**Kick-off memo: pole-guided roller brush for solar panels**

A municipal utility is tendering for equipment to clean its roof and field arrays. Its crews now wash panels by hand with mops, which is slow and leaves dirt along the lower edges. We will offer a motor-driven roller brush with a water spray, on a telescopic pole that one person guides over the glass.

**Volume and cost**
- 200 units a year.
- Works cost of at most EUR 700 without battery. The tender is scored on price, spares included.

**The arrays**
- Modules are 990 mm wide and are cleaned in two passes.
- The head must pass through 700 mm service gaps.
- The glass has an anti-reflective coating, which must not be scratched.

**Handling**
- The brush works at least 3.2 m from the rear end of the pole. Everything stows within 1.8 m in the crew's vans.
- The pole's angle to the glass can be set from 0 to 80 degrees, in steps of 10 degrees or finer.
- That angle must hold when a push of 150 N meets a module clamp on the glass.
- Head and pole together weigh at most 6 kg.

**Supply, all existing equipment**
- A 24 V, 20 Ah backpack battery with a two-pole, 20 mm round connector. The drive is rated at 100 W, and one charge lasts a four-hour shift.
- Water at up to 4 bar from a 10 mm hose. Use at most 5 l/min, and wet the whole strip.
- Crews wear a 40 mm work belt.

**Conditions and rules**
- Wet outdoor work in air of up to 40 °C.
- To EN 60204-1, the brush must not restart by itself when power returns. The stop control stays within the operator's reach at every pole length.
- The utility's own mechanics change the brush and other wearing parts with hand tools, and must still be able to buy them years from now.

Choice of processes and suppliers is open.

# The design

**What the brief comes down to**

- Half a module is 495 mm. That much brush, its bearings and its drive must fit in 700 mm.
- A 150 N push against a clamp on the glass, 192.5 mm under the tilt axis, gives 150 × 0.1925 = 28.9 N m. The tilt lock is designed for 30.
- The head is estimated at 3.2 kg. Lifted clear at full reach, it hangs 32 N on the pole.
- If the bristles carried these 32 N and half of the pole's 1.9 kg at a friction of 0.5, the roller would need 41 × 0.5 × 0.064 = 1.3 N m.

**Design decisions**

1. **A motor that adds no width.** A gear motor in line with the roller adds 88 mm to the 607 mm from frame end to axle screw. That makes 695 mm before any coupling or cover. So the motor lies on the beam and drives the roller by a belt at the left end. The head is 636 mm wide over its screws, with 546 mm of brush.

2. **Torque at the roller.** The 24 V brushless gear motor gives 0.95 N m at 584 rpm. T5 pulleys of 14 and 20 teeth turn the roller at 409 rpm with 0.95 × 20/14 × 0.95 = 1.29 N m, against 1.3 if the bristles carried everything. The wheels take a share, so the motor's current must be measured on wet glass.
   - The belt pulls 0.95/0.01114 = 85 N, and 153 N at the motor's current limit. A bearing 0.5 mm from the motor pulley takes most of this off the gearhead.
   - At a 2.4 N m stall, the M4 cross screw in the 10 mm drive shaft carries 240 N at each shear plane, under 30 MPa.
   - The motor is fixed, so a toothed idler on an eccentric tensions the belt.

3. **Heat from a sealed motor.** 96 W go in and 58 W come out, which leaves 38 W. The motor lies on 0.5 mm of gap filler (about 0.1 K/W, so 4 K) in an aluminium saddle inside the beam. The wet beam gives the heat off.

4. **Even bristle pressure.** The roller's axis runs 60 mm above the glass and the bristles reach 64, so they press in by 4 mm. Wheels 60 mm behind the roller would change that by 60 × sin 4° = 4.2 mm at half a step of the tilt lock, which is the whole press. The wheels therefore stand straight under the axis, where the same error changes it by 0.1 mm. Slots in the wheel legs let the wheels rise 6 mm as the bristles wear. Only nylon bristles and acetal tyres touch the glass.

5. **A frame from stock.** The beam is a 40 × 20 × 2 aluminium tube. A 150 N push that meets a clamp at one end gives 150 × 300 = 45,000 N mm at the pole, or 20 MPa on 2,223 mm³. Milled end plates enter it with tongues and hold the roller's 6000-size bearings.

6. **A tilt that cannot creep.** Plain friction faces with a mean radius of 10.75 mm and a wet friction of 0.15 would need 28.9/(0.01075 × 0.15) = 18 kN, far beyond a hand knob. Two serrated faces with 45 teeth lock in 8-degree steps. Their 60-degree teeth push apart with 2.7 kN × tan 30° = 1.55 kN before friction helps. An M6 star knob of 40 mm holds them: thumb and fingers, 36 mm apart on its lobes with 70 N each, give 70 × 0.036/(0.2 × 0.006) = 2.1 kN, where a 29 mm knob would reach only 1.5. A 45 mm clamping lever would give 2.6 kN, but the bracket's foot stops it short of a full turn and the teeth need two to part, so it would have to be lifted and set back several times for each new angle. The bracket's toothed ring is a separate steel piece, because the opposite cheek blocks a cutter from the inside face.

7. **Reach against stowage.** Two tubes that reach 3.2 m would stow at 1.83 m with the same joints. Three tubes of 29, 34 and 39 mm reach 3.53 m and stow at 1.62 m. With the head lifted at full reach, the middle tube carries 32 N × 2.15 m = 69 N m on 979 mm³. That is 70 MPa, and about 80 with the pole's own weight. The rear tube, held at the front of its grip, sees about 100. Both are well under the yield of 6061-T6. Lever-closed slit collars lock the tubes without tools.

8. **Water within 5 l/min.** Each nozzle passes 1.8 l/min at 3 bar. Two pass at most 2 × 1.8 × √(4/3) = 4.2 l/min at 4 bar, while four would pass 8.3. They stand 76 mm ahead of the roller's axis, 12 mm clear of the bristles, and spray the glass in 110-degree fans. At 36 mm the jets would meet the bristles 39 mm below the nozzles, where an 80-degree fan is only about 65 mm wide, and the brush would have to spread the water from 130 mm to 546. The tee sits in the tilt bracket, and its two tubes bend forward to the nozzles. A bent polycarbonate guard shields the operator.

9. **Hose and cable inside the pole.** At full reach 2.5 m of hose and 2.7 m of cable stay free behind the pole. The hose is the shorter, so it takes a snag, and ribbed jaws at both ends keep that pull off the push-in fittings. A split nylon liner leads the cable out of the pole socket.

10. **Stop and tap at the operator's hand.** On the pole, the controls would slide out of reach whenever the operator grips further forward, and they would add to the mass in the hands. They sit in a box on the work belt. Current runs through a 10 A fuse, a latching stop switch and a relay that holds itself in. The relay drops out with the supply, and only the start button pulls it in again. No software is needed. The relay and the fuse holder aren't in the model yet, and must be placed on the board before it is ordered.

**How each family is made at 200 a year**

- Side cover and motor housing: filament-printed ASA, with no tools to pay off.
- Liners, hose jaws and tail guides: nylon powder printing, which makes their ribs and curved channels without moulds.
- Beam, roller core and pole tubes: sawn from stock and drilled. The beam is also routed.
- End plates, saddle, tilt bracket and pole clamps: milled 6061, with inside corners that suit the cutter.
- Shafts, hubs, sleeves, spacers, tyres, bearing cap, eccentric, pivot bush, butt cap, rosette and pole socket: turned, then milled or drilled where needed.
- Wheel legs, nozzle bar, lid, gasket and belt keeper: laser cut. The nozzle bar is also bent.
- Splash guard: cut, then bent hot.
- Switch box: moulded ABS. Its wall holes are drilled afterwards, so the mould needs no slides.
- Bought, or made to order like the controller board: motor, belt, pulleys, idler, bearings, coil brush, nozzles, fittings, valve, switches, connectors, clamp levers and knob.

**Assembly**

1. Fit rivet nuts and saddle to the beam, then nozzle bar, tilt bracket and guard.
2. Lay in the motor, slide in the drive plate with its bearing, shaft and wheel leg, and screw the motor tight. Inject the gap filler from below.
3. Fit idler, pulleys and belt, and tension the belt.
4. Build the roller, slide it on the drive shaft, and close the frame with the idle plate and second leg.
5. Fit motor housing, side cover and spray parts.
6. Nest the pole tubes, thread hose and cable, close the liner and join the pole to the bracket.
7. Build and connect the switch box, then run the head with water.

**Service.** Three screws free the roller: one in the left hub and two in the idle plate, which comes off with its wheel. Two more free the coil brush. The belt comes off after the side cover's two screws, the idler's screw and the roller pulley's set screws.

**Check against the brief**

- Two passes per 990 mm module: met between neighbouring modules, with 546 mm of brush. Missed at an array's outer edges, where the wheel must keep to the glass and a 21 mm strip stays unbrushed. We must ask the utility whether its crews may wipe that strip by hand.
- 700 mm gaps: met, 636 mm.
- Reach 3.2 m, stowed 1.8 m: met, 3.53 m and 1.62 m.
- Angle 0 to 80 degrees in steps of 10 or finer: met, up to 96 degrees in steps of 8.
- Angle holds at 150 N: to be tested, with the knob tightened in wet gloves. It depends on a firmly tightened knob, which is reckoned at 2.1 kN against the teeth's 1.55 kN. The beam's motor slot also leaves 1 mm between tongue and saddle where only an open section resists twist. Its stress must be worked out before release, with the head caught at its left end.
- Pole clamps under the same push: to be tested along the pole, missed in twist. They are estimated to hold 700 N and 10 N m when wet. If the head catches at one end with the pole at 80 degrees, up to 150 × 0.3 × sin 80° = 44 N m turns the tubes, and the collars slip. The tubes need a key or another stop against turning.
- 6 kg: met by estimate, 5.1 kg for head and pole. With the hose, cable and water inside it is about 5.6, too close for an estimate, so the first unit must be weighed.
- 24 V, 100 W, four hours: met, 96 W at the rated load and 20 Ah/4 A = 5 h.
- Battery connector, 10 mm hose at 4 bar, 40 mm belt: met. The box has the 20 mm two-pole socket, a push-in valve rated at 10 bar and a 44 mm gap for the belt.
- 5 l/min: met, 4.2 at most.
- Whole strip wetted: to be tested. On the glass, 152 mm below the nozzles, the fans are 2 × 152 × tan 55° = 434 mm wide. Standing 275 mm apart, they cover 434 + 275 = 709 mm, against 546 mm of brush.
- Coating unharmed: to be tested.
- Wet work at 40 °C: to be tested. The motor is estimated at 16 K over the air when wet. Dry, it is about 50 K, so in air above 15 °C long dry brushing ends at its 65 °C cut-out. A cut-out at 90 °C would allow more, but the beam under the motor is only about 4 K cooler and could then burn a hand. Wet work stays below the cut-out, at 40 + 16 = 56 °C. Those 16 K count on a well-wetted beam, and the nozzles spray the glass ahead of it, so the wet test must be run in full sun. The belt box breathes through its battery socket, so its board is varnished.
- No self-restart, stop within reach: met by the relay circuit, once its relay is on the board, and the belt-worn box.
- Wearing parts: met with hand tools. Bearings and nozzles are standard sizes, and the belt is a standard T5 section, cut 12 mm wide. The coil brush and the tyres are made to size, so their supply rests on our keeping their drawings.
- EUR 700: not costed. Parts, work and the spares that the tender scores must be priced before we offer. Printed covers, stock tubes and the bought coil brush serve it. The box's mould works against it until several years' boxes have shared its price.

The edge strip waits only for the utility's answer.

design.py (build123d, millimetres) builds the pieces and their assembly, and ends with product, the parts list, where each made piece names the folder of its shop programs. Its other words: bodies: what moves as one, the first standing still; joins: how the copies of a body hold; joints: a tree, each at 0 in the pose drawn; after: joints that move first; holds_by: the pair that keeps a setting, or hand, or load; flexible: thin and springy; stops: copies that meet at the end of a range; couples: gears, screws, belts and cables; rolls: how it runs on the floor; cables: drawn only; order: each copy with the way it comes from, and how far; show: about six seconds of the product at work; stands: false if it is held, hung or bolted down; comes_out: pulls right out; along: threaded on before the wire is fixed; tube: a soft hose that may be pinched shut; in_place: wound, tied or threaded where it sits; yearly: how many are made in a year; spec: the ratings, loads, sizes and flows of such a product; turn: leaves its place by turning; drives: what moves each axis; tools: tool points with their payload. Part 1 of 4:

FILE: design.py
"""Pole-guided roller brush for solar panels: a belt-driven coil brush with two spray nozzles, on a telescopic pole."""
import math

from build123d import *


# Crossbeam, an aluminium tube
BEAM_L, BEAM_W, BEAM_H, BEAM_WALL = 600, 40, 20, 2
BEAM_Z = 152  # its middle, above the glass
BEAM_R, BEAM_BREAK = 0.5, 0.4  # the tube's corners, and the chamfer round its open idle end
END_SCREWS = (12, 35)  # from each end
FINISH_D, FINISH_H = 17, 3.5  # domed washers of the two screws at the idle end
NOTCH_RELIEF = 5  # cutter that clears the corners of the notches
TOP_NOTCH, NECK_W, CRADLE_W, CRADLE_END, CRADLE_DEPTH = 12.5, 31, 38, 103, 2.5  # gearbox and motor lie in this slot of the top wall
DRAINS, DRAIN_D = (-100, 165), 4
RIVET_HOLE, RIVET_HEAD_D, RIVET_HEAD = 6, 9, 1  # flat-head M4 rivet nuts in its walls
BEAM_END, BEAM_TOP, BEAM_BOTTOM = BEAM_L / 2, BEAM_Z + BEAM_H / 2, BEAM_Z - BEAM_H / 2
BEAM_ROOM_W, BEAM_ROOM_H = BEAM_W - 2 * BEAM_WALL, BEAM_H - 2 * BEAM_WALL

# Roller: a strip brush wound as a left-hand coil on a tube
AXIS_Z = 60
BRUSH_D, COIL_PITCH, COIL_TURNS = 128, 19.5, 28
BENT_D = 2 * AXIS_Z  # the glass bends the tips back by 4; they are drawn at that reach all round
CORE_D, CORE_WALL, CORE_L = 25, 1.2, 552
CHANNEL_W, CHANNEL_H = 3.6, 2.5
TUFTS, TUFT_TIP, TUFT_LEAN = 84, (3.0, 4.0), 2.4  # to a turn; tip along the roller and round it
TAB_X, TAB_ANGLE, TAB_R = 271, 25, 15.5  # the coil's two end tabs
HUB_D, HUB_COLLAR, HUB_L, HUB_FLAT = 28, 10, 34, 13
HUB_SPIGOT = CORE_D - 2 * CORE_WALL - 0.25  # slips into the tube's raw bore
CROSS_Z = 6  # cross screw, from the hub's outer face; its key passes the wheel's axle
HUB_X = CORE_L / 2 + HUB_COLLAR

# End plates, each with a tongue in the beam, and the 6000 bearings in them
PLATE_T, PLATE_DROP, PLATE_BEVEL = 12, 21, 10  # the bevelled end lies this far under the axis
TONGUE_L, TONGUE_PLAY, TONGUE_LEAD = 43, 0.4, 1
TONGUE_DEPTHS = {1: (10.2, 11.5), -1: (15, 18)}  # thread and drill of its M5 holes, on the drive side and on the idle side
PLATE_W, TONGUE_H = BEAM_ROOM_W - TONGUE_PLAY, BEAM_ROOM_H - TONGUE_PLAY
TONGUE_V = BEAM_BOTTOM + BEAM_WALL - AXIS_Z  # its underside, above the axis
BEARING_BORE, BEARING_D, BEARING_W, BEARING_RING = 10, 26, 8, 15.1
SEAT_DEPTH, SEAT_LIP_D, SEAT_LEAD = 11, 22, 0.4
BEARING_X = BEAM_END - SEAT_DEPTH  # inner face of the locating bearing
FLOAT = 0.5  # the idle bearing stands this far off its leg

# Stub shafts, measured outward from the hub's face
STUB_L, STUB_D, COLLAR_D, JOURNAL_D = 22, 9.97, 13, 10.01
COLLAR_L = BEARING_X - HUB_X
SPACER_L, SPACER_BORE = 4, 10.1
IDLE_END = COLLAR_L - FLOAT + BEARING_W
JOURNAL_END = COLLAR_L + BEARING_W + SPACER_L - 0.5
PULLEY_SEAT_D, DRIVE_END, DRIVE_FLAT, DRIVE_FLAT_L = 7.98, 36, 3.4, 9
END_THREAD, END_DRILL = 10, 11.6  # depths of the M6 hole in the idle shaft

# Belt drive, T5: 85 N of pull at the rated torque and 153 N at the peak, on a belt that bears 126 running and 173 at a stall
BELT_PITCH, BELT_TEETH, BELT_W, BELT_BACK, BELT_LAND = 5, 62, 12, 0.6, 0.4
BELT_TOOTH = [(0.89, 1.2), (1.33, 0)]  # half a tooth: along, deep
GROOVE_TOP, GROOVE_FLOOR, GROOVE_DEPTH, PULLEY_DROP = 3.4, 1.8, 1.95, 0.42  # a pulley's tips lie PULLEY_DROP under the pitch line
MOTOR_TEETH, ROLLER_TEETH, CENTRES = 14, 20, 111.8
PULLEY_BORE, PULLEY_HUB_L, PULLEY_FLANGE_D, PULLEY_FLANGE_T, PULLEY_FACE = 8, 6, 36, 1, 13
MOTOR_PULLEY_HUB, ROLLER_PULLEY_HUB = 17, 23
BELT_X = -(BEARING_X + BEARING_W + SPACER_L + PULLEY_FLANGE_T + PULLEY_FACE / 2)  # the belt's middle

# Toothed idler inside the belt's slack front span, on an eccentric that swings it 2.5 each way
# The belt is 1.2 longer than its way round the two pulleys; the idler takes up 0.5 to 2.0, and leaves six teeth in mesh on the motor's pulley
IDLER_TEETH, IDLER_BORE, IDLER_RING, IDLER_W, IDLER_FLOAT = 18, 12, 14.5, 14, 0.1
IDLER_Y, IDLER_V, THROW = -5.2, 80.5, 2.5  # the eccentric's screw, from the roller's axis
ECCENTRIC_D, ECCENTRIC_L, ECCENTRIC_HEAD, ECCENTRIC_AF, ECCENTRIC_FLAT = 11.96, 18.5, 16, 14, 3.5
SHIELD_D, SHIELD_T = 35, 1  # a washer under it shuts the opening by which the side cover passes the idler
SHIM_D, SHIM_T = 10, 0.5  # holds that washer clear of the wheel leg, which slides under it

# Sealed brushless gear motor; its face lies on the drive plate's inner face
GEARBOX_D, GEARBOX_L, CAN_D, CAN_L, CAP_L = 36, 33, 42, 42, 13
SHAFT_L, SHAFT_FLAT, SHAFT_FLAT_L, BOSS_D, BOSS_H = 32, 3, 15, 20, 2.5
MOTOR_RING, MOTOR_THREAD_L, LEAD_EXIT = 28, 7, (7, 6)
MOTOR_HOLES = [(u * MOTOR_RING / 2, v * MOTOR_RING / 2) for u, v in ((1, 0), (0, 1), (-1, 0), (0, -1))]  # a key reaches each one past the belt
FLANGE_T, FLANGE_CHAMFER, FLANGE_TOP = 4, 4, 18  # the motor's seat on the drive plate
BOSS_PLAY = 0.03  # its boss is centred in a 20 H7 bore, so the motor never moves on its bed
MOTOR_X, MOTOR_Z = PLATE_T - BEAM_END, AXIS_Z + CENTRES
MOTOR_RPM, MOTOR_TORQUE, MOTOR_PEAK, BELT_EFFICIENCY = 584, 0.95, 1.7, 0.95  # N m at 4 A, and at its driver's limit of 7 A

# Bearing cap: its 688 bearing carries the motor's shaft 0.5 mm from the pulley
MOUNT_D, MOUNT_T, MOUNT_HUB, MOUNT_L, MOUNT_LIP_D = 34, 3, 21, 9.5, 14
SHAFT_BEARING_D, SHAFT_BEARING_W, SHAFT_BEARING_RING = 16, 5, 10.6
STEP_V = CENTRES - MOUNT_D / 2 - 0.3  # the plate's outer face steps back for it here

# Motor saddle, from the beam's left end: it leads the motor's heat into the beam, and bridges the slot
SADDLE_START, SADDLE_L, SADDLE_H, FILLER_T, FILLER_ANGLE = TONGUE_L + 1, 130, 13, 0.5, 90
FILLER_L, FILL_D = CAN_L + CAP_L - 3, 4
FILL_X = PLATE_T + GEARBOX_L + (CAN_L + CAP_L) / 2  # the gap filler is injected here, through the beam's floor
SADDLE_HOLES = [(SADDLE_START + x, y) for x in (8, SADDLE_L - 8) for y in (-12, 12)]
SADDLE_Z, SADDLE_R = BEAM_BOTTOM + BEAM_WALL, CAN_D / 2 + FILLER_T

# Wheels, straight under the roller so that the pole's slope doesn't lift the brush, and the 625 bearings in them
WHEEL_D, WHEEL_W, WHEEL_CROWN = 25, 8, 1.5
WHEEL_BEARING_D, WHEEL_BEARING_W, WHEEL_RING, WHEEL_LIP_D = 16, 5, 8.5, 13
TYRE_SEAT, TYRE_BEAD = WHEEL_BEARING_D - 0.08, 0.3  # the bearing snaps in behind a bead
WHEEL_SPACER_D, WHEEL_SPACER_L = 8, 4.5

# Wheel legs, from the roller's axis: each slides in a groove of its plate, and shuts the bearing in
LEG_STEM, LEG_T = 12, SEAT_DEPTH - BEARING_W
LEG_W, LEG_TOP, LEG_PLAY, LEG_EYE = 30, 66, 0.2, 17
LEG_SCREWS, LEG_RISE, LEG_DROP = (24, 58), 6, 2  # a wheel is raised as the bristles wear
AXLE_DROP = AXIS_Z - WHEEL_D / 2
WHEEL_X = BEAM_END - LEG_T - WHEEL_SPACER_L - WHEEL_BEARING_W / 2

# Covers, measured from the top of the beam's left end
COVER_WALL, COVER_FRONT, COVER_REAR, COVER_OUT = 2, -26, 30, -26
EAVES, ROOF, FACET, HOOD_HEM = 26, 39.5, 12, -1.5
SIDE_TOP, SIDE_FOOT, SIDE_KEEL, KEEL_W = 25.5, -112, -125, 18
RAMP, RAMP_BLEND = (-3, 17), 8  # the roof rises between these, and is blended at each break
SEAM, SEAM_GAP, HOUSING_END = 49, 0.3, 125
LAP_L, LAP_T, LAP_FOOT = 6, 1.5, 20  # the housing's lip under the seam
VENT_X, VENT_L, VENT_H, VENT_ZS = 102.5, 30, 4, (6.5, 14.5, 22.5)
SKIRT_SCREW_X, SKIRT_STEP = 94, 0.6
REAR_SCREW_X, REAR_SCREW_Z = 84, 148
COVER_SCREW, EDGE_SCREW, EDGE_LUG = 41, 74, 10  # into the drive plate's face and its rear edge, above the roller's axis
RIM_EYE, RIM_GAP = PULLEY_FLANGE_D + 2, 34  # what the belt case's inner wall leaves open for pulley and belt
APRON_FRONT, APRON_LAP, APRON_R = COVER_FRONT + COVER_WALL + 0.5, 1, 8.5  # the drive plate's front edge, which that wall laps
POD_L, POD_REAR, POD_TOP = 36, 42, 3.5  # holds the motor's socket behind the beam
SOCKET_Y, SOCKET_Z, SOCKET_AF, SOCKET_FLANGE, SOCKET_BACK = 30.5, 153, 15, 3, 13
SOCKET_X = HOUSING_END - BEAM_END

# Splash guard, from the middle of the beam's underside
GUARD_L, GUARD_T, GUARD_BEND_R, GUARD_FRONT = 574, 2, 6, 6
GUARD_FLATS, GUARD_ANGLES = (17, 22, 29), (33, 25)
GUARD_Z = BEAM_BOTTOM - RIVET_HEAD
GUARD_SCREW_Y, GUARD_SCREWS, GUARD_HOLE = 12, (-230, -115, 0, 115, 230), 5.5  # the first goes into the motor saddle

# Water: nozzle bar, tee, elbows and nozzles, G1/8
POLE_X = -6  # bracket and nozzles stand toward the motor's side
NOZZLE_SPAN, NOZZLE_Y, TEE_Y, TUBE_Z = 275, -76, -36, 190  # the nozzles spray the glass ahead of the bristles
BAR_T, BAR_STEP, BAR_WEB, BAR_REAR, BAR_FRONT, BAR_EAR, BAR_HOLE = 1.5, 5.5, 122, 19, -22, 8.5, 10  # the bar's plan
BAR_ARM, BAR_EAR_REAR, BAR_BEND_R, BAR_SLOPE = 106, -4, 1.5, 45
TUBE_D, TUBE_BORE, FITTING_D, TUBE_GRIP = 8, 5, 15, 14
TEE_ARM, TEE_BRANCH, ELBOW_ARM, COLLET_L = 22.5, 25.5, 19.5, 3
WAIST_D, PORT_L, PORT_TAPER, GUIDE_RING_D, GUIDE_RING_L = 12.5, 9, 2.5, 13.5, 1.5  # a fitting's ports, each with a metal ring that holds its collet
RING_SEAT_D, RING_SEAT_L, PORT_GRIP = 11, 3, 0.04  # ring and tube are so much larger than their seats
RING_LIP, RING_LIP_D, RING_ROOM_D = 2, 9.2, 10  # a collet's barb catches behind the ring's lip
PIPE_THREAD, PIPE_PITCH, FITTING_AF, ORIFICE = 9.728, 0.907, 14, 1.5
ELBOW_NUT_H, NOZZLE_HEX_H, NOZZLE_L, NOZZLE_THREAD_L = 10.5, 7.5, 15.5, 8
NOZZLE_D, NOZZLE_NECK_D, NOZZLE_NECK_L = 12, 10.5, 1
BAR_BREAK = 0.3  # chamfer round both faces of the bar
BAR_TOP = BEAM_TOP + BAR_STEP + BAR_T
BRANCH_START = TEE_ARM - TUBE_GRIP
BRANCH_L = NOZZLE_SPAN / 2 - (ELBOW_ARM - TUBE_GRIP) - BRANCH_START
BRANCH_KNEE, BRANCH_R = 22, 50  # each branch tube bends forward so far before its middle, and back so far behind it

# Tilt bracket, from the middle between its bolts
FOOT_L, FOOT_FRONT, FOOT_T, FOOT_BOLTS, FOOT_FILLET = 95, -19, 6.5, 78, 7.5
TOWER_W, CHEEK_T, FRONT_T, CHEEK_R, POCKET_R = 45, 6, 7, 15, 7.5  # the cheeks and their pocket
PIVOT_Y, PIVOT_H = 34, 29  # so far behind its jaws that the hose bends on 25 mm or more
FOOT_W = PIVOT_Y + CHEEK_R - FOOT_FRONT
SLEEVE_D, SLEEVE_BORE = 8, 5.3  # keeps the bolts from crushing the beam
FOOT_Z = BEAM_TOP + BAR_T
PIVOT_Z = FOOT_Z + PIVOT_H
CHEEK_X = TOWER_W / 2 - CHEEK_T

# Hose jaws: one pair behind the tee and one before the valve take the hose's pull off the push-in collets
JAW_W, JAW_L, JAW_H, JAW_R, JAW_SCREWS, JAW_RIBS = 23, 11, 9, 2, 14.5, (-3, 0, 3)
RIB_R, RIB_BITE, LIP_R = 0.8, 0.5, 1  # round ribs bite so deep into hose or cable; each mouth is rounded
JAW_HOLES = [side * JAW_SCREWS / 2 for side in (-1, 1)]
JAW_Y = TEE_Y + TEE_BRANCH + COLLET_L + 0.5 + JAW_L / 2
LEDGE_END, LEDGE_H = JAW_Y + JAW_L / 2, TUBE_Z - JAW_H - FOOT_Z  # their seat in the bracket

# Serrated tilt lock: 45 teeth with 60 degree flanks, which meet in sharp ridges and so find their gaps
SERRATIONS, SERRATION_ANGLE, SERRATION_D, SERRATION_BORE = 45, 60, 26, 17
SERRATION_X, SERRATION_TIP, SERRATION_FLOOR, SERRATION_EASE = -13.5, 0.8, 0.9, 0.02
SERRATION_SLOPE = math.tan(math.pi / SERRATIONS / 2) / math.tan(math.radians(SERRATION_ANGLE / 2))
SERRATION_RUN = (SERRATION_BORE / 2 - 1, SERRATION_D / 2 + 0.3)  # radii between which a groove runs
ROSETTE_MID, ROSETTE_FLOOR = CHEEK_X + SERRATION_X, 2.4
DOWEL_D, DOWEL_L, DOWEL_RING, DOWELS, STUD_HOLE = 3, 8, 12, 6, 6.2
RELEASE = 2  # the socket shifts this far to leave teeth that are 1.6 high
KNOB_D, KNOB_H, KNOB_STUD, KNOB_WASHER_T = 40, 11, 18, 2  # the knob turns 2.5 above the bracket's foot
BUSH_HOLE, BUSH_D, BUSH_L, BUSH_PILOT = 12, 11.94, 9, 1

# Pole socket, along the pole from the tilt axis
SOCKET_D, EAR_R, EAR_RIGHT, FORK_END, FORK_FILLET = 38, 14, CHEEK_X - RELEASE, 18, 2.5
SLOT_W, SLOT_X, SLOT_END = TUBE_D + RELEASE + 1, -RELEASE / 2, 30  # clears the hose, in mesh and out of it
WAY_D, WAY_START, TUBE_SEAT, SOCKET_END = 19, 22, 66, 98
SOCKET_SCREW, SOCKET_SPOT, SPOT_D = 84, 18.55, 10
TILT = (-12, 96)

# Liner, two halves in a window of the socket's underside: it grips the cable and leads it out, and the hose slides through it
WINDOW_START, WINDOW_END, WINDOW_R, LINER_PLAY = 27, 63, 5.5, 0.2
CABLE_RISE, HOSE_RISE, HOSE_PLAY = -5.5, 3.5, 0.6  # where they lie in the pole
BEND_START, BEND_R, BEND_ANGLE, SPOUT_D, SPOUT_L = 60, 24, 55, 13, 11
CABLE_RIBS = (10, 20, 30, 40)  # degrees along the bend
LINER_SCREW, CLOSER, CLOSER_SINK = (6, 38), (15, 54), 4  # under the axis and along it: one screw holds it in the socket, and one shuts its rear
LINER_T = WAY_D / 2 - LINER_PLAY

# Telescopic pole
POLE_DS, POLE_WALL, POLE_L, STROKE = (29, 34, 39), 1.2, 1500, 1000
CLAMP_NOSE, CLAMP_TAIL, CLAMP_WALL, CLAMP_PLAY = 26, 28, 4.5, 0.2
LUG_W, LUG_OUT, LUG_TIP, LUG_R, LUG_FILLET, SLIT = 26, 6, 8, 3, 10.5, 3
PINCH_S = (CLAMP_NOSE / 2, CLAMP_NOSE + (SLIT + CLAMP_TAIL) / 2)  # a clamp's lever, and its screw
PINCH_SEAT, PINCH_SPOT, PINCH_WASHER_T, PINCH_L = 12, 13, 1.6, 25
LOCK_L, LOCK_S = 5, PINCH_S[1] - CLAMP_NOSE  # a screw through the clamp's tail stands in a hole of the tube
LOCK_SEAT = LOCK_L - POLE_WALL + 0.1  # above the tube, so that its tip stays out of the bore, clear of what slides there
LEVER_L, LEVER_H, LEVER_HUB, LEVER_HUB_H, LEVER_SEAT = 45, 30, 14, 20, 4
GUIDE_L, GUIDE_LIP, GUIDE_PLAY, GUIDE_GLUE = 120, 2, 0.4, 0.25
CAP_D, CAP_T, CAP_PLUG, CAP_BORE, CAP_MOUTH, CAP_SCREW = 42, 6, 15, 22, 32, 7.5
GRIP_D, GRIP_BORE, GRIP_L = 48, 38, 300
CLAMP_S = (SOCKET_END, SOCKET_END + CLAMP_NOSE + CLAMP_TAIL)
TUBE_S = (TUBE_SEAT, CLAMP_S[0] + CLAMP_NOSE, CLAMP_S[1] + CLAMP_NOSE)
GUIDE_S = (TUBE_S[1] + STROKE, TUBE_S[2] + STROKE)
TUBE_L = (*[GUIDE_S[k] + GUIDE_L - GUIDE_LIP - TUBE_S[k] for k in (0, 1)], POLE_L - CAP_T - TUBE_S[2])

BOX_X, BOX_Y, BOX_W, BOX_L, BOX_H, BOX_WALL, BOX_R, BOX_DRAFT = 170, 1560, 64, 116, 48, 2, 6, 1
INSERT_HOLE, PIN_DRAFT = 4, 0.6  # tapered holes for the heat-set inserts
LID_T, EAR_D, EAR_H = 2, 9, 8
LID_LEFT, LID_RIGHT = -38, 86  # the lid's wing carries the valve
KEEPER_Y, KEEPER_SPAN, KEEPER_RIM, KEEPER_GAP, POST_D = 18, (44, 52), 6, 5, 8  # a 40 mm belt passes between the box's back and a plate on four posts
KEEPER_HOLES = [(x * KEEPER_SPAN[0] / 2, KEEPER_Y + y * KEEPER_SPAN[1] / 2) for x in (-1, 1) for y in (-1, 1)]
BOX_Z = KEEPER_GAP + LID_T + 1.65  # it lies on the heads of that plate's screws
GASKET_T, GASKET_W, LID_SPACER_D, LID_GAP = 3, 4, 6, 2  # four spacers stop the lid with the foam squeezed by a third
LID_HOLES = [(x * BOX_W / 2, y * BOX_L / 2) for x in (-1, 1) for y in (-1, 1)]
BOARD_W, BOARD_L, BOARD_T, BOARD_X, BOARD_Y, BOARD_Z, BOARD_HOLE = 48, 60, 1.6, -2, -15, 7, 3.2
BOARD_HOLES = [(x * 20, y * 26) for x in (-1, 1) for y in (-1, 1)]
PORT_Z, INLET_X, STOP_AT, START_AT, SWITCH_STROKE = 33.5, -5, (13, 30), (13, -10), 2
INLET_PIN, INLET_CUP = 5.5, 13.5
VALVE_X, VALVE_Y, VALVE_SCREWS, VALVE_T, VALVE_L, VALVE_BORE, VALVE_EAR_T = 65, -8, 24, 18, 60, 6, 4.5
VALVE_JAW_Y = -55
SUPPLY_D, SUPPLY_CLIP_Y, SUPPLY_CLIP_REACH = 10, 50, 13  # a clip behind the valve takes the pull of the supply hose
LID_Z = BOX_H + LID_GAP

# Headers on the board: each has a series or a pitch of its own, so no plug mates in a wrong place
XT_PITCH, XT_PIN, XT_HOLE, XT_SHROUD, XT_WALL, XT_BASE, XT_PLUG_H = 5, 2, 1.8, (10.2, 5.2, 10.7), 0.6, 4.2, 16  # Amass XT30
XT_KEY, XT_TAIL = 1.5, 1.6  # bevels on its minus side, and its pins' size in the board
VH_PITCH, VH_PIN, VH_HOLE, VH_END, VH_BASE, VH_PLUG_H = 3.96, 1.2, 1.7, 2, 3.2, 16  # JST VH
XH_PITCH, XH_PIN, XH_HOLE, XH_SHROUD, XH_WALL, XH_BASE, XH_PLUG_H = 2.5, 0.64, 1, (7.4, 5.75, 7), 0.8, 2, 9.8  # JST XH
XH_OFFSET = -0.5  # the shroud's middle, from its pins
HEADERS = {  # place, pitch, hole, and height with the plug on
    "battery": ((-8, 23), XT_PITCH, XT_HOLE, XT_PLUG_H),
    "motor": ((0, -21), VH_PITCH, VH_HOLE, VH_PLUG_H),
    "stop": ((8, 23), 2 * VH_PITCH, VH_HOLE, VH_PLUG_H),
    "start": ((-1, 5), XH_PITCH, XH_HOLE, XH_PLUG_H),
}
START_LEAD_D = 1.4  # 0.25 mm2, for the relay's coil alone

# Between butt and box, at full reach: the butt may pass 2 m behind the operator. The hose is the shorter, so its jaws take a snag
HOSE_FREE, CABLE_FREE = 2500, 2700
LOOP_Y, LANE, LANE_GAP, TRAIL_R = 380, 110, 20, 40

# Cable and its clip behind the beam
CABLE_D, LEAD_D, CLIP_X, CLIP_Z, CLIP_REACH, CLIP_BAND = 7, 2.4, -92, 149, 11.5, 1.2
CLIP_BORE, SUPPLY_CLIP_BORE, LEAD_R = 6.4, 9.5, 8  # each clip is smaller than what it grips
CLIP_Y, PLUG_L = BEAM_W / 2 + RIVET_HEAD, 45

CLEARANCE = {3: 3.4, 4: 4.5, 5: 5.5, 6: 6.6}
SNUG_M4, SNUG_M5 = 4.2, 5.1  # holes in which a screw carries shear
SINK = {4: 9.1, 5: 11.3}  # countersinks for ISO 10642 heads
PITCH = {3: 0.5, 4: 0.7, 5: 0.8, 6: 1}
KEY = {3: 2.5, 4: 3, 5: 4, 6: 5}
LOCK_NUT = {3: (5.5, 2.4, 4), 4: (7, 3.2, 5), 5: (8, 4.7, 6.2)}  # across flats, and the heights of hexagon and collar
X, Y, Z = Vector(1, 0, 0), Vector(0, 1, 0), Vector(0, 0, 1)
ON_BASE = (Align.CENTER, Align.CENTER, Align.MIN)
CUT = Mode.SUBTRACT


def at(point, up=Z, across=None):
    """The place at a point, with its z along up and its x along across."""
    return Location(Plane(origin=point, z_dir=up, x_dir=across))


def rod(d, start, way, length, mode=Mode.ADD):
    with Locations(at(start, way)):
        Cylinder(d / 2, length, align=ON_BASE, mode=mode)


def block(xs, ys, zs, mode=Mode.ADD):
    with Locations([tuple(sum(span) / 2 for span in (xs, ys, zs))]):
        Box(*[abs(b - a) for a, b in (xs, ys, zs)], mode=mode)


def drill_point(d):
    """The length of a twist drill's 118 degree point."""
    return d / 2 / math.tan(math.radians(59))


def tapped(d, start, way, thread_depth, drill_depth):
    """A blind hole with a coarse thread, which ends in the drill's point."""
    core = d - PITCH[d]
    rod(d, start, way, thread_depth, CUT)
    rod(core, start, way, drill_depth, CUT)
    with Locations(at(Vector(start) + way * drill_depth, way)):
        Cone(core / 2, 0, drill_point(core), align=ON_BASE, mode=CUT)


def lead_in(d, mouth, way):
    """The chamfer at the mouth of a seat."""
    with Locations(at(mouth, way)):
        Cone(d / 2 + SEAT_LEAD, d / 2, SEAT_LEAD, align=ON_BASE, mode=CUT)


def countersink(d, mouth, way):
    with Locations(at(mouth, way)):
        Cone(d / 2, 0, d / 2, align=ON_BASE, mode=CUT)


def outline(plane, points):
    with BuildSketch(plane) as sketch:
        Polygon(*points, align=None)
    return sketch.sketch


def turned(profile):
    """Revolves a list of (radius, z) about z."""
    revolve(outline(Plane.XZ, profile), Axis.Z)


def hexagon(across_flats, start, way, length, mode=Mode.ADD, across=None):
    with BuildSketch(Plane(at(start, way, across))) as sketch:
        RegularPolygon(across_flats / 2, 6, major_radius=False)
    extrude(sketch.sketch, length, dir=way, mode=mode)


def sleeve_profile(bore, d, length, lead=0.3):
    r, big = bore / 2, d / 2
    return [(r, 0), (big, 0), (big, length - lead), (big - lead, length), (r + lead, length), (r, length - lead)]


def sleeve(bore, d, length):
    with BuildPart() as part:
        turned(sleeve_profile(bore, d, length))
    return part.part


def tube(d, wall, length):
    with BuildPart() as part:
        rod(d, (0, 0, 0), Z, length)
        rod(d - 2 * wall, (0, 0, 0), Z, length, CUT)
    return part.part


# ---------------------------------------------------------------- frame

def beam_notch(depth):
    """The cut in a wall at the beam's right end, with a relief in each corner."""
    with BuildSketch() as notch:
        with Locations((BEAM_END, 0)):
            Rectangle(2 * depth, BEAM_ROOM_W)
        with Locations(*[(BEAM_END - depth, side * (BEAM_ROOM_W - NOTCH_RELIEF) / 2) for side in (-1, 1)]):
            Circle(NOTCH_RELIEF / 2)
    return notch.sketch


def beam_bottom_cut():
    with BuildSketch() as cut:
        add(beam_notch(PLATE_T))
        mirror(about=Plane.YZ)
    return cut.sketch


def beam_top_cut():
    """Over the tongue the wall keeps a lip on each side; beyond it the motor takes the whole width."""
    with BuildSketch() as cut:
        add(beam_notch(TOP_NOTCH), rotation=180)
        with Locations((-BEAM_END, 0)):
            Rectangle(CRADLE_END - NOTCH_RELIEF, NECK_W, align=(Align.MIN, Align.CENTER))
        with Locations((TONGUE_L - BEAM_END, 0)):
            RectangleRounded(CRADLE_END - TONGUE_L, CRADLE_W, NOTCH_RELIEF / 2, align=(Align.MIN, Align.CENTER))
    return cut.sketch


def rivet_holes():
    """Mouth and way in of the holes for rivet nuts: the cable clip's, and the guard's."""
    return [(Vector(CLIP_X, BEAM_W / 2, CLIP_Z - BEAM_Z), -Y), *[(Vector(x, GUARD_SCREW_Y, -BEAM_H / 2), Z) for x in GUARD_SCREWS[1:]]]


def sunk_holes():
    """The mouths of the countersunk holes under the motor saddle."""
    return [Vector(x - BEAM_END, y, -BEAM_H / 2) for x, y in SADDLE_HOLES]


def beam_holes():
    """Each plain hole in one wall: its mouth, its way in, and its size."""
    bolts = [POLE_X + side * FOOT_BOLTS / 2 for side in (-1, 1)]
    return [
        *[((side * (BEAM_END - s), -BEAM_W / 2, 0), Y, SNUG_M5 + 0.1) for side in (-1, 1) for s in END_SCREWS],
        *[((x, 0, BEAM_H / 2), -Z, SLEEVE_D + 0.2) for x in bolts],
        *[((x, 0, -BEAM_H / 2), Z, CLEARANCE[5]) for x in bolts],
        *[((x, 0, -BEAM_H / 2), Z, DRAIN_D) for x in DRAINS],
        ((FILL_X - BEAM_END, 0, -BEAM_H / 2), Z, FILL_D + 2),
        *[(mouth, way, RIVET_HOLE) for mouth, way in rivet_holes()],
        ((SKIRT_SCREW_X - BEAM_END, -BEAM_W / 2, 0), Y, CLEARANCE[4]),
        ((REAR_SCREW_X - BEAM_END, BEAM_W / 2, REAR_SCREW_Z - BEAM_Z), -Y, CLEARANCE[4]),
        ((GUARD_SCREWS[0], GUARD_SCREW_Y, -BEAM_H / 2), Z, CLEARANCE[4]),
    ]


def make_beam():
    with BuildPart() as beam:
        with BuildSketch(Plane.YZ):
            RectangleRounded(BEAM_W, BEAM_H, BEAM_R)
            Rectangle(BEAM_ROOM_W, BEAM_ROOM_H, mode=CUT)
        extrude(amount=BEAM_END, both=True)
        chamfer(beam.faces().sort_by(Axis.X)[-1].outer_wire().edges(), BEAM_BREAK)
        extrude(beam_bottom_cut(), BEAM_H, dir=-Z, mode=CUT)
        extrude(Plane.XY.offset(BEAM_H / 2) * beam_top_cut(), CRADLE_DEPTH, dir=-Z, mode=CUT)
        for mouth, way, d in beam_holes():
            rod(d, mouth, way, BEAM_WALL, CUT)
        for mouth in sunk_holes():
            countersink(SINK[4], mouth, Z)
    return beam.part


# The motor saddle has x from the beam's left end, and z from the beam's floor.

SADDLE_AXIS = Vector(SADDLE_START, 0, MOTOR_Z - SADDLE_Z)
SADDLE_FRONT, SADDLE_REAR, SADDLE_SINK = -BEAM_ROOM_W / 2, PLATE_W - BEAM_ROOM_W / 2, 5.4


def saddle_side_holes():
    """Mouth, way in, and the depths of thread and drill, of the M4 holes for the housing."""
    return [((SKIRT_SCREW_X, SADDLE_FRONT, BEAM_Z - SADDLE_Z), Y, 5.7, 6.8), ((REAR_SCREW_X, SADDLE_REAR, REAR_SCREW_Z - SADDLE_Z), -Y, 9, 10.2)]


def saddle_floor_holes():
    return [*SADDLE_HOLES, (BEAM_END + GUARD_SCREWS[0], GUARD_SCREW_Y)]


def make_motor_saddle():
    with BuildPart() as saddle:
        block((SADDLE_START, SADDLE_START + SADDLE_L), (SADDLE_FRONT, SADDLE_REAR), (0, SADDLE_H))
        chamfer(saddle.edges().filter_by(Axis.Z), TONGUE_LEAD)
        rod(2 * SADDLE_R, SADDLE_AXIS, X, SADDLE_L, CUT)
        rod(FILL_D, (FILL_X, 0, 0), Z, SADDLE_H, CUT)
        for x, y in saddle_floor_holes():
            rod(4, (x, y, 0), Z, SADDLE_H, CUT)
            countersink(SADDLE_SINK, (x, y, 0), Z)
        for hole in saddle_side_holes():
            tapped(4, *hole)
    return saddle.part


# An end plate lies with its outer face on z = 0 and the roller's axis on z; y is up the plate.
# hand is 1 on the drive side and -1 on the idle side: x times hand points to the rear.

def apron_outline():
    """Under the beam the drive plate runs forward to the side cover's wall, and shuts the belt case beside the belt's front span."""
    edge, foot, top = -BEAM_ROOM_W / 2, PLATE_BEVEL - PLATE_DROP, BEAM_BOTTOM - AXIS_Z
    with BuildSketch() as shape:
        Polygon((edge, foot), (edge, top), (APRON_FRONT, top), (APRON_FRONT, foot + edge - APRON_FRONT), align=None)
        with Locations((edge - APRON_R, top)):
            Circle(APRON_R, mode=CUT)
    return shape.sketch


def plate_outline(hand):
    middle = -hand * TONGUE_PLAY / 2  # the screws draw the tongue against the beam's front wall
    with BuildSketch() as shape:
        with Locations((middle, -PLATE_DROP)):
            Rectangle(PLATE_W, PLATE_DROP + TONGUE_V + TONGUE_H, align=(Align.CENTER, Align.MIN))
        chamfer(shape.vertices().group_by(Axis.Y)[0], PLATE_BEVEL)
        if hand > 0:
            add(apron_outline())
    return shape.sketch


def tongue_outline(hand):
    with BuildSketch() as shape:
        with Locations((-hand * TONGUE_PLAY / 2, TONGUE_V + TONGUE_H / 2)):
            Rectangle(PLATE_W, TONGUE_H)
    return shape.sketch


def flange_outline():
    with BuildSketch() as shape:
        with Locations((-TONGUE_PLAY / 2, TONGUE_V)):
            Rectangle(PLATE_W, CENTRES + FLANGE_TOP - TONGUE_V, align=(Align.CENTER, Align.MIN))
        chamfer(shape.vertices().group_by(Axis.Y)[-1], FLANGE_CHAMFER)
    return shape.sketch


def plate_holes(hand):
    """The heights of the M4 holes through a plate."""
    return LEG_SCREWS + ((COVER_SCREW,) if hand > 0 else ())


def tongue_holes(hand):
    """The mouths of the M5 holes across a tongue."""
    return [(-hand * BEAM_ROOM_W / 2, BEAM_Z - AXIS_Z, s) for s in END_SCREWS]


GROOVE_W, GROOVE_END = LEG_W + LEG_PLAY, LEG_TOP + LEG_RISE + 0.5
SCOOP_D = GEARBOX_D + 0.6  # the gearbox lies in the tongue
PLATE_REAR = PLATE_W - BEAM_ROOM_W / 2
EDGE_HOLE = ((PLATE_REAR, EDGE_SCREW, PLATE_T / 2), -X, 9, 10.2)  # mouth, way in, and the depths of thread and drill


def end_plate(hand):
    with BuildPart() as plate:
        extrude(tongue_outline(hand), TONGUE_L)
        chamfer(plate.faces().sort_by(Axis.Z)[-1].edges(), TONGUE_LEAD)
        extrude(plate_outline(hand), PLATE_T)
        with BuildSketch():
            SlotOverall(2 * GROOVE_END, GROOVE_W, rotation=90)
        extrude(amount=LEG_T, mode=CUT)
        for v in plate_holes(hand):
            rod(4, (0, v, 0), Z, PLATE_T, CUT)
        for mouth in tongue_holes(hand):
            tapped(5, mouth, X * hand, *TONGUE_DEPTHS[hand])
        lead_in(BEARING_D, (0, 0, LEG_T), Z)
    return plate.part


def make_drive_plate():
    with BuildPart() as plate:
        add(end_plate(1))
        rod(BEARING_D, (0, 0, 0), Z, SEAT_DEPTH, CUT)  # 26 H7 seat of the locating bearing
        rod(SEAT_LIP_D, (0, 0, 0), Z, PLATE_T, CUT)
        with BuildSketch(Plane.XY.offset(PLATE_T - FLANGE_T)):
            add(flange_outline())
            with Locations((0, STEP_V)):
                Rectangle(2 * PLATE_W, CENTRES, align=(Align.CENTER, Align.MAX), mode=CUT)
        extrude(amount=FLANGE_T)
        block((-PLATE_W, PLATE_W), (STEP_V, CENTRES), (0, PLATE_T - FLANGE_T), CUT)
        rod(SCOOP_D, (0, CENTRES, PLATE_T), Z, TONGUE_L, CUT)
        rod(BOSS_D, (0, CENTRES, 0), Z, PLATE_T, CUT)  # 20 H7 pilot of the motor
        for u, v in MOTOR_HOLES:
            rod(CLEARANCE[3], (u, CENTRES + v, 0), Z, PLATE_T, CUT)
        rod(5, (IDLER_Y, IDLER_V, 0), Z, PLATE_T, CUT)
        tapped(4, *EDGE_HOLE)
    return plate.part


def make_idle_plate():
    with BuildPart() as plate:
        add(end_plate(-1))
        rod(BEARING_D, (0, 0, 0), Z, PLATE_T, CUT)  # 26 H7 seat, in which the bearing floats
    return plate.part


MOUNT_FLOOR = MOUNT_L - SHAFT_BEARING_W
MOUNT_OUTSIDE = [(MOUNT_HUB / 2 - 0.4, MOUNT_L), (MOUNT_HUB / 2, MOUNT_L - 0.4), (MOUNT_HUB / 2, MOUNT_T), (MOUNT_D / 2 - 0.4, MOUNT_T),
                 (MOUNT_D / 2, MOUNT_T - 0.4), (MOUNT_D / 2, 0)]
MOUNT_BORE = [(SHAFT_BEARING_D / 2 + SEAT_LEAD, MOUNT_L), (SHAFT_BEARING_D / 2, MOUNT_L - SEAT_LEAD), (SHAFT_BEARING_D / 2, MOUNT_FLOOR),
              (MOUNT_LIP_D / 2, MOUNT_FLOOR), (MOUNT_LIP_D / 2, 0)]


def make_bearing_cap():
    """The shaft centres it, the motor's screws clamp it, and the bearing floats in its 16 H7 seat."""
    with BuildPart() as cap:
        turned(MOUNT_OUTSIDE + MOUNT_BORE[::-1])
        for u, v in MOTOR_HOLES:
            rod(CLEARANCE[3], (u, v, 0), Z, MOUNT_T, CUT)
    return cap.part


ECCENTRIC_SEAT = IDLER_W + IDLER_FLOAT
ECCENTRIC_PROFILE = [(0, 0), (ECCENTRIC_D / 2 - 0.3, 0), (ECCENTRIC_D / 2, 0.3), (ECCENTRIC_D / 2, ECCENTRIC_SEAT), (ECCENTRIC_HEAD / 2, ECCENTRIC_SEAT),
                     (ECCENTRIC_HEAD / 2, ECCENTRIC_L), (0, ECCENTRIC_L)]


def make_eccentric():
    """The idler's axle: a spanner on its flats swings it about its screw, which then clamps it."""
    with BuildPart() as eccentric:
        turned(ECCENTRIC_PROFILE)
        for side in (-1, 1):
            block((side * ECCENTRIC_AF / 2, side * ECCENTRIC_HEAD), (-ECCENTRIC_HEAD, ECCENTRIC_HEAD), (ECCENTRIC_L - ECCENTRIC_FLAT, ECCENTRIC_L), CUT)
        rod(SNUG_M5, (0, -THROW, 0), Z, ECCENTRIC_L, CUT)
    return eccentric.part


def make_wheel_leg():
    """It lies along x from its axle; the roller's shaft and the cover's lower screw pass through it."""
    foot, head = AXLE_DROP - LEG_RISE, AXLE_DROP + LEG_TOP - LEG_W / 2
    slots = [(0, LEG_EYE), *[(v, CLEARANCE[4]) for v in (*LEG_SCREWS, COVER_SCREW)]]
    with BuildPart() as leg:
        with BuildSketch() as shape:
            for start, end, width in ((0, foot, LEG_STEM), (foot, head, LEG_W)):
                with Locations(((start + end) / 2, 0)):
                    SlotCenterToCenter(end - start, width)
            fillet([v for v in shape.vertices() if v.X > 1 and abs(abs(v.Y) - LEG_STEM / 2) < 0.01], 4)
            Circle(SNUG_M5 / 2 + 0.1, mode=CUT)
            for v, width in slots:
                with Locations((AXLE_DROP + v + (LEG_DROP - LEG_RISE) / 2, 0)):
                    SlotCenterToCenter(LEG_RISE + LEG_DROP, width, mode=CUT)
        extrude(amount=LEG_T)
    return leg.part


BEAD_R, BEAD_Z = WHEEL_BEARING_D / 2 - TYRE_BEAD, WHEEL_BEARING_W / 2 + 0.1
TYRE_BORE = [(BEAD_R + 0.5, WHEEL_W / 2), (BEAD_R, WHEEL_W / 2 - 0.9), (BEAD_R, BEAD_Z), (TYRE_SEAT / 2, BEAD_Z - TYRE_BEAD),
             (TYRE_SEAT / 2, -WHEEL_BEARING_W / 2), (WHEEL_LIP_D / 2, -WHEEL_BEARING_W / 2)]


def make_tyre():
    """Its bearing lies in the middle of its width, between the lip and the bead."""
    with BuildPart() as tyre:
        Cylinder(WHEEL_D / 2, WHEEL_W)
        fillet(tyre.edges().filter_by(GeomType.CIRCLE), WHEEL_CROWN)
        rod(WHEEL_LIP_D, (0, 0, -WHEEL_W / 2), Z, WHEEL_W, CUT)
        revolve(outline(Plane.XZ, [(0, WHEEL_W / 2), *TYRE_BORE, (0, -WHEEL_BEARING_W / 2)]), Axis.Z, mode=CUT)
    return tyre.part


def make_wheel_spacer():
    return sleeve(SNUG_M5, WHEEL_SPACER_D, WHEEL_SPACER_L)


def guard_section():
    """The guard's middle line runs back under the beam, then bends down twice."""
    with BuildLine() as path:
        here, heading = Vector(GUARD_FRONT, -GUARD_T / 2), 0
        for flat, angle in zip(GUARD_FLATS, (*GUARD_ANGLES, 0)):
            way = X.rotate(Axis.Z, heading)
            here = Line(here, here + way * flat) @ 1
            if angle:
                here = JernArc(here, way, GUARD_BEND_R + GUARD_T / 2, -angle) @ 1
                heading -= angle
    return path.wire()


def make_splash_guard():
    with BuildPart() as guard:
        with BuildSketch(Plane(origin=(0, GUARD_FRONT, -GUARD_T / 2), x_dir=X, z_dir=Y)):
            Rectangle(GUARD_L, GUARD_T)
        sweep(path=Plane.YZ * guard_section())
        for x in GUARD_SCREWS:
            rod(GUARD_HOLE, (x, GUARD_SCREW_Y, 0), -Z, GUARD_T, CUT)
    return guard.part


def nozzle_bar_plan(longer=0.0):
    """The bar from above; its flat blank has ears that are longer by what the bends take."""
    tip, ear_front = NOZZLE_SPAN / 2 + BAR_EAR + longer, NOZZLE_Y - BAR_EAR
    half = [(BAR_ARM - 10, BAR_FRONT), (BAR_ARM + 10, ear_front), (tip, ear_front), (tip, BAR_EAR_REAR), (BAR_ARM + 10, BAR_EAR_REAR), (FOOT_L / 2, BAR_REAR)]
    with BuildSketch() as plan:
        Polygon(*half, *[(-x, y) for x, y in half[::-1]], align=None)
        fillet(plan.vertices(), 4)
        with Locations(*[(side * (NOZZLE_SPAN / 2 + longer), NOZZLE_Y) for side in (-1, 1)]):
            Circle(BAR_HOLE / 2, mode=CUT)
        with GridLocations(FOOT_BOLTS, 0, 2, 1):
            Circle(CLEARANCE[5] / 2, mode=CUT)
    return plan.sketch


def make_nozzle_bar():
    mid, top, tip = BAR_T / 2, BAR_STEP + BAR_T / 2, NOZZLE_SPAN / 2 + 2 * BAR_EAR
    ear = BAR_WEB + BAR_STEP / math.tan(math.radians(BAR_SLOPE))
    with BuildPart() as bar:
        with BuildLine(Plane.XZ) as path:
            FilletPolyline((-tip, top), (-ear, top), (-BAR_WEB, mid), (BAR_WEB, mid), (ear, top), (tip, top), radius=BAR_BEND_R + BAR_T / 2)
        with BuildSketch(Plane(origin=(-tip, 0, top), x_dir=Y, z_dir=X)):
            Rectangle(4 * abs(NOZZLE_Y), BAR_T)
        sweep(path=path.line)
        plan = nozzle_bar_plan()
        extrude(plan, 2 * BAR_STEP, both=True, mode=Mode.INTERSECT)
        rim = plan.face().outer_wire()
        chamfer([edge for edge in bar.edges() - bar.edges().filter_by(Axis.Z) if rim.distance_to(tuple(edge @ 0.5)[:2]) < 0.01], BAR_BREAK)
    return bar.part


def make_crush_sleeve():
    return sleeve(SLEEVE_BORE, SLEEVE_D, BEAM_H - BEAM_WALL)


# ---------------------------------------------------------------- covers

# Across the covers: upright walls, a facet to each side of the roof, and the keel of the side cover
COVER_SECTION = [(COVER_REAR, SIDE_FOOT + 6), (COVER_REAR, EAVES), (COVER_REAR - FACET, ROOF), (COVER_FRONT + FACET, ROOF),
                 (COVER_FRONT, EAVES), (COVER_FRONT, SIDE_FOOT), (-KEEL_W / 2, SIDE_KEEL), (KEEL_W / 2, SIDE_KEEL)]


def cover_section(bottom, inset=0.0, x=0.0):
    with BuildSketch(Plane.YZ.offset(x)) as section:
        Polygon(*COVER_SECTION, align=None)
        if inset:
            offset(amount=-inset, kind=Kind.INTERSECTION)
        with Locations((0, bottom)):
            Rectangle(200, 300, align=(Align.CENTER, Align.MIN), mode=Mode.INTERSECT)
    return section.sketch


def side_cover_body(inset):
    points = [(2 * SEAM, SIDE_KEEL), (2 * SEAM, ROOF), (RAMP[1], ROOF), (RAMP[0], SIDE_TOP), (COVER_OUT + 8, SIDE_TOP),
              (COVER_OUT, SIDE_TOP - 4.5), (COVER_OUT, SIDE_KEEL + 3), (COVER_OUT + 3, SIDE_KEEL)]
    with BuildPart() as body:
        extrude(cover_section(SIDE_KEEL - 1, inset), 3 * SEAM, both=True)
        with BuildSketch(Plane.XZ) as front:
            Polygon(*points, align=None)
            fillet([v for v in front.vertices() if COVER_OUT < v.X < SEAM and v.Y > 0], RAMP_BLEND)
            if inset:
                offset(amount=-inset, kind=Kind.INTERSECTION)
        extrude(amount=2 * COVER_REAR, both=True, mode=Mode.INTERSECT)
    return body.part

def make_side_cover():
    axis, under_beam, front_in = AXIS_Z - BEAM_TOP, -BEAM_H - 2, COVER_FRONT + COVER_WALL
    beside_beam, plate_face, end = BEAM_W / 2 + 0.5, -SEAM_GAP, SEAM - SEAM_GAP
    with BuildPart() as cover:
        add(side_cover_body(0))
        add(side_cover_body(COVER_WALL), mode=CUT)
        block((end, 200), (-50, 50), (-200, 50), CUT)
        block((plate_face, 200), (-50, 50), (-200, HOOD_HEM), CUT)
        # The front wall runs on over the edge of the drive plate
        block((plate_face, PLATE_T - 1.5), (COVER_FRONT, front_in), (SIDE_FOOT, under_beam))
        block((plate_face, PLATE_T + 0.5), (COVER_FRONT, front_in), (axis + 16, axis + 47))
        # A bead along the hood's hem, and a ledge to the beam on each side
        block((plate_face, end), (COVER_FRONT - 0.5, COVER_FRONT), (HOOD_HEM, 2))
        for wall, side in ((COVER_FRONT, -1), (COVER_REAR, 1)):
            block((plate_face - COVER_WALL, end), (wall, side * beside_beam), (HOOD_HEM, HOOD_HEM + COVER_WALL))
        # An inner wall shuts the belt case round the drive plate
        with BuildSketch(Plane.YZ.offset(plate_face - COVER_WALL)):
            Polygon(*COVER_SECTION, align=None)
            with Locations((0, HOOD_HEM)):
                Rectangle(200, 300, align=(Align.CENTER, Align.MAX), mode=Mode.INTERSECT)
            with Locations((0, axis)):
                Circle(RIM_EYE / 2, mode=CUT)
                Rectangle(RIM_GAP, 300, align=(Align.CENTER, Align.MIN), mode=CUT)
            # Its front edge passes the belt at the idler's full throw
            edge = [(-RIM_EYE / 2, HOOD_HEM), (APRON_FRONT, -BEAM_H), (APRON_FRONT + APRON_LAP, axis + IDLER_V / 2), (-RIM_EYE / 2, axis)]
            Polygon((0, axis), (0, HOOD_HEM), *edge, align=None, mode=CUT)
        extrude(amount=COVER_WALL)
        rod(9, (0, 0, axis + COVER_SCREW), -X, -COVER_OUT - 1)
        rod(CLEARANCE[4], (0, 0, axis + COVER_SCREW), -X, -COVER_OUT, CUT)
        # A lug lies on the drive plate's rear edge
        lug = axis + EDGE_SCREW
        block((plate_face, PLATE_T), (PLATE_REAR, COVER_REAR), (lug - EDGE_LUG / 2, lug + EDGE_LUG / 2))
        rod(CLEARANCE[4], (PLATE_T / 2, 0, lug), Y, COVER_REAR, CUT)
        drain = (COVER_OUT / 2, 0, SIDE_KEEL - 2)
        rod(6, drain, Z, 3)
        rod(3, drain, Z, 5, CUT)
    return cover.part


def make_motor_housing():
    skirt, beside_beam, end_in = -BEAM_H + 0.5, BEAM_W / 2 + 0.3, HOUSING_END - COVER_WALL
    pod, lap = HOUSING_END - POD_L, COVER_WALL + SEAM_GAP
    screws = [((SKIRT_SCREW_X, -BEAM_W / 2, BEAM_Z - BEAM_TOP), -Y, -COVER_FRONT), ((REAR_SCREW_X, BEAM_W / 2, REAR_SCREW_Z - BEAM_TOP), Y, COVER_REAR)]
    with BuildPart() as housing:
        extrude(cover_section(skirt, x=SEAM), HOUSING_END - SEAM, dir=X)
        block((pod, HOUSING_END), (0, POD_REAR), (skirt, POD_TOP))
        extrude(cover_section(skirt - 1, COVER_WALL), end_in, dir=X, mode=CUT)
        block((pod + COVER_WALL, end_in), (0, POD_REAR - COVER_WALL), (skirt, POD_TOP - COVER_WALL), CUT)
        block((SEAM, HOUSING_END), (-beside_beam, beside_beam), (skirt, 0), CUT)
        # A lip runs on under the side cover's roof
        extrude(cover_section(LAP_FOOT, x=SEAM), COVER_WALL, dir=X)
        extrude(cover_section(LAP_FOOT, lap, SEAM), LAP_L, dir=-X)
        extrude(cover_section(0, lap + LAP_T), SEAM + COVER_WALL, dir=X, mode=CUT)
        # The front skirt stands a little behind the wall above it; air comes in, and water runs out, between skirts and beam
        block((SEAM, HOUSING_END), (COVER_FRONT, COVER_FRONT + COVER_WALL + SKIRT_STEP), (skirt, 2))
        block((SEAM, HOUSING_END), (COVER_FRONT, COVER_FRONT + SKIRT_STEP), (skirt, 2), CUT)
        for seat, way, wall in screws:
            rod(9, seat, way, wall - BEAM_W / 2 - 1)
            rod(CLEARANCE[4], seat, way, wall, CUT)
        rod(12.3, (HOUSING_END, SOCKET_Y, SOCKET_Z - BEAM_TOP), -X, COVER_WALL, CUT)  # for an M12 socket
        block((end_in - SOCKET_FLANGE, end_in), (SOCKET_Y + SOCKET_AF / 2 + SEAM_GAP, POD_REAR), (skirt, POD_TOP))  # keeps its flange from turning
        with BuildSketch(Plane.XZ):
            with Locations(*[(VENT_X, z) for z in VENT_ZS]):
                RectangleRounded(VENT_L, VENT_H, 0.6)
        extrude(amount=COVER_REAR + 1, both=True, mode=CUT)
    return housing.part


# ---------------------------------------------------------------- roller

def tab_way(end):
    """The way out through the screw of the coil's left (-1) or right (1) tab, in the roller's own frame."""
    return Y.rotate(Axis.X, -end * TAB_ANGLE)


def make_core():
    with BuildPart() as core:
        rod(CORE_D, (-CORE_L / 2, 0, 0), X, CORE_L)
        rod(CORE_D - 2 * CORE_WALL, (-CORE_L / 2, 0, 0), X, CORE_L, CUT)
        for end in (-1, 1):
            rod(SNUG_M4, (end * TAB_X, 0, 0), tab_way(end), CORE_D, CUT)
    return core.part


HUB_TAB_Z, HUB_TAB_WAY = HUB_X - TAB_X, Y.rotate(Axis.Z, TAB_ANGLE)
HUB_PROFILE = [(BEARING_BORE / 2, 0.5), (BEARING_BORE / 2 + 0.5, 0), (HUB_D / 2 - 0.5, 0), (HUB_D / 2, 0.5), (HUB_D / 2, HUB_COLLAR),
               (HUB_SPIGOT / 2, HUB_COLLAR), (HUB_SPIGOT / 2, HUB_L - 1), (HUB_SPIGOT / 2 - 1, HUB_L), (BEARING_BORE / 2, HUB_L)]


def make_hub():
    with BuildPart() as hub:
        turned(HUB_PROFILE)
        block((HUB_FLAT, HUB_D), (-HUB_D, HUB_D), (0, HUB_COLLAR), CUT)
        rod(SNUG_M4, (-HUB_D, 0, CROSS_Z), X, 2 * HUB_D, CUT)
        rod(4, (0, 0, HUB_TAB_Z), HUB_TAB_WAY, HUB_D, CUT)
    return hub.part


def stub_profile(collar):
    return [(0, -STUB_L), (STUB_D / 2 - 0.8, -STUB_L), (STUB_D / 2, 0.8 - STUB_L), (STUB_D / 2, 0), (COLLAR_D / 2, 0),
            (COLLAR_D / 2, collar), (JOURNAL_D / 2, collar)]


DRIVE_PROFILE = stub_profile(COLLAR_L) + [(JOURNAL_D / 2, JOURNAL_END - 0.5), (JOURNAL_D / 2 - 0.5, JOURNAL_END), (PULLEY_SEAT_D / 2, JOURNAL_END),
                                          (PULLEY_SEAT_D / 2, DRIVE_END - 0.5), (PULLEY_SEAT_D / 2 - 0.5, DRIVE_END), (0, DRIVE_END)]
IDLE_PROFILE = stub_profile(COLLAR_L - FLOAT) + [(JOURNAL_D / 2, IDLE_END - 0.5), (JOURNAL_D / 2 - 0.5, IDLE_END), (0, IDLE_END)]


def make_drive_shaft():
    with BuildPart() as shaft:
        turned(DRIVE_PROFILE)
        rod(4, (-COLLAR_D, 0, -CROSS_Z), X, 2 * COLLAR_D, CUT)
        block((DRIVE_FLAT, COLLAR_D), (-COLLAR_D, COLLAR_D), (DRIVE_END - DRIVE_FLAT_L, DRIVE_END), CUT)
    return shaft.part


def make_idle_shaft():
    with BuildPart() as shaft:
        turned(IDLE_PROFILE)
        rod(4, (-COLLAR_D, 0, -CROSS_Z), X, 2 * COLLAR_D, CUT)
        tapped(6, (0, 0, IDLE_END), -Z, END_THREAD, END_DRILL)
    return shaft.part


def make_bearing_spacer():
    return sleeve(SPACER_BORE, COLLAR_D, SPACER_L)


def coil_turn(inner, outer, width):
    """One left-hand turn of a strip about x, which starts at the rear."""
    with BuildPart() as turn:
        with BuildSketch():
            with Locations((0, (inner + outer) / 2)):
                Rectangle(width, outer - inner)
        helix = Edge.make_helix(COIL_PITCH, COIL_PITCH, inner, lefthand=True)
        sweep(path=Plane.YZ * helix, is_frenet=True)
    return turn.part


def coil(turn):
    """The whole coil from one turn."""
    turns = [turn.moved(Location(((k - COIL_TURNS / 2) * COIL_PITCH, 0, 0))) for k in range(COIL_TURNS)]
    return turns[0].fuse(*turns[1:], glue=True)


def make_brush_channel():
    """The steel back of the strip brush, with a flattened tab at each end."""
    turn = coil_turn(CORE_D / 2 + 0.05, CORE_D / 2 + CHANNEL_H, CHANNEL_W)
    with BuildPart() as tabs:
        for end in (-1, 1):
            with Locations(at(Vector(end * TAB_X, 0, 0) + tab_way(end) * (TAB_R - 4), tab_way(end), X)):
                Box(9, 14, 4, align=ON_BASE)
            rod(CLEARANCE[4], (end * TAB_X, 0, 0), tab_way(end), CORE_D, CUT)
        rod(CORE_D + 0.02, (-CORE_L / 2, 0, 0), X, CORE_L, CUT)
    return coil(turn).fuse(tabs.part)


def make_bristles():
    root = CORE_D / 2 + CHANNEL_H
    tufts = []
    for k in range(TUFTS):
        way, x = Y.rotate(Axis.X, -360 * (k + 0.5) / TUFTS), COIL_PITCH * (k + 0.5) / TUFTS
        foot = Plane(origin=X * x + way * (root + 2), x_dir=X, z_dir=way)
        tip = Plane(origin=X * (x + (k % 3 - 1) * TUFT_LEAN) + way * math.sqrt(BENT_D ** 2 - TUFT_TIP[1] ** 2) / 2, x_dir=X, z_dir=way)
        tufts.append(Solid.make_loft([Wire.make_rect(CHANNEL_W - 0.4, 1.1, foot), Wire.make_rect(*TUFT_TIP, tip)], ruled=True))
    with BuildPart() as turn:
        add(coil_turn(root, root + 3, CHANNEL_W))
        add(tufts)
    return coil(turn.part)


# ---------------------------------------------------------------- tilt joint

def bracket_outline():
    """The bracket from the front."""
    half = [(FOOT_L / 2, 0), (FOOT_L / 2, FOOT_T), (TOWER_W / 2, FOOT_T), (TOWER_W / 2, PIVOT_H + CHEEK_R)]
    with BuildSketch(Plane.XZ) as shape:
        Polygon(*half, *[(-x, z) for x, z in half[::-1]], align=None)
        inner = [v for v in shape.vertices() if abs(abs(v.X) - TOWER_W / 2) < 0.01 and abs(v.Y - FOOT_T) < 0.01]
        fillet(inner, FOOT_FILLET)
        fillet([v for v in shape.vertices() if v.Y > 1 and (abs(v.X) > FOOT_L / 2 - 0.01 or v.Y > PIVOT_H)], 1.5)
    return shape.sketch


def bracket_pocket(floor):
    with BuildSketch(Plane.XZ) as shape:
        with Locations((0, floor)):
            RectangleRounded(2 * CHEEK_X, 2 * PIVOT_H, POCKET_R, align=(Align.CENTER, Align.MIN))
    return shape.sketch


def cheek_corner():
    """What is cut from the cheeks to round them about the pivot."""
    with BuildSketch(Plane.YZ) as shape:
        with Locations((PIVOT_Y, PIVOT_H)):
            Rectangle(CHEEK_R + 1, CHEEK_R + 1, align=Align.MIN)
            Circle(CHEEK_R, mode=CUT)
    return shape.sketch


DOWEL_HOLES = [(DOWEL_RING / 2 * math.cos(2 * math.pi * k / DOWELS), DOWEL_RING / 2 * math.sin(2 * math.pi * k / DOWELS)) for k in range(DOWELS)]
DOWEL_HOLE, DOWEL_SLIP = DOWEL_D - 0.02, DOWEL_D + 0.1  # in the cheek, and in the rosette
TEE_HOLE, TEE_MOUTH = FITTING_D + 0.1, (0, FOOT_FRONT, TUBE_Z - FOOT_Z)
TEE_SCREW = Vector(0, FOOT_FRONT + FRONT_T / 2, PIVOT_H + CHEEK_R)  # mouth of the set screw that holds the tee
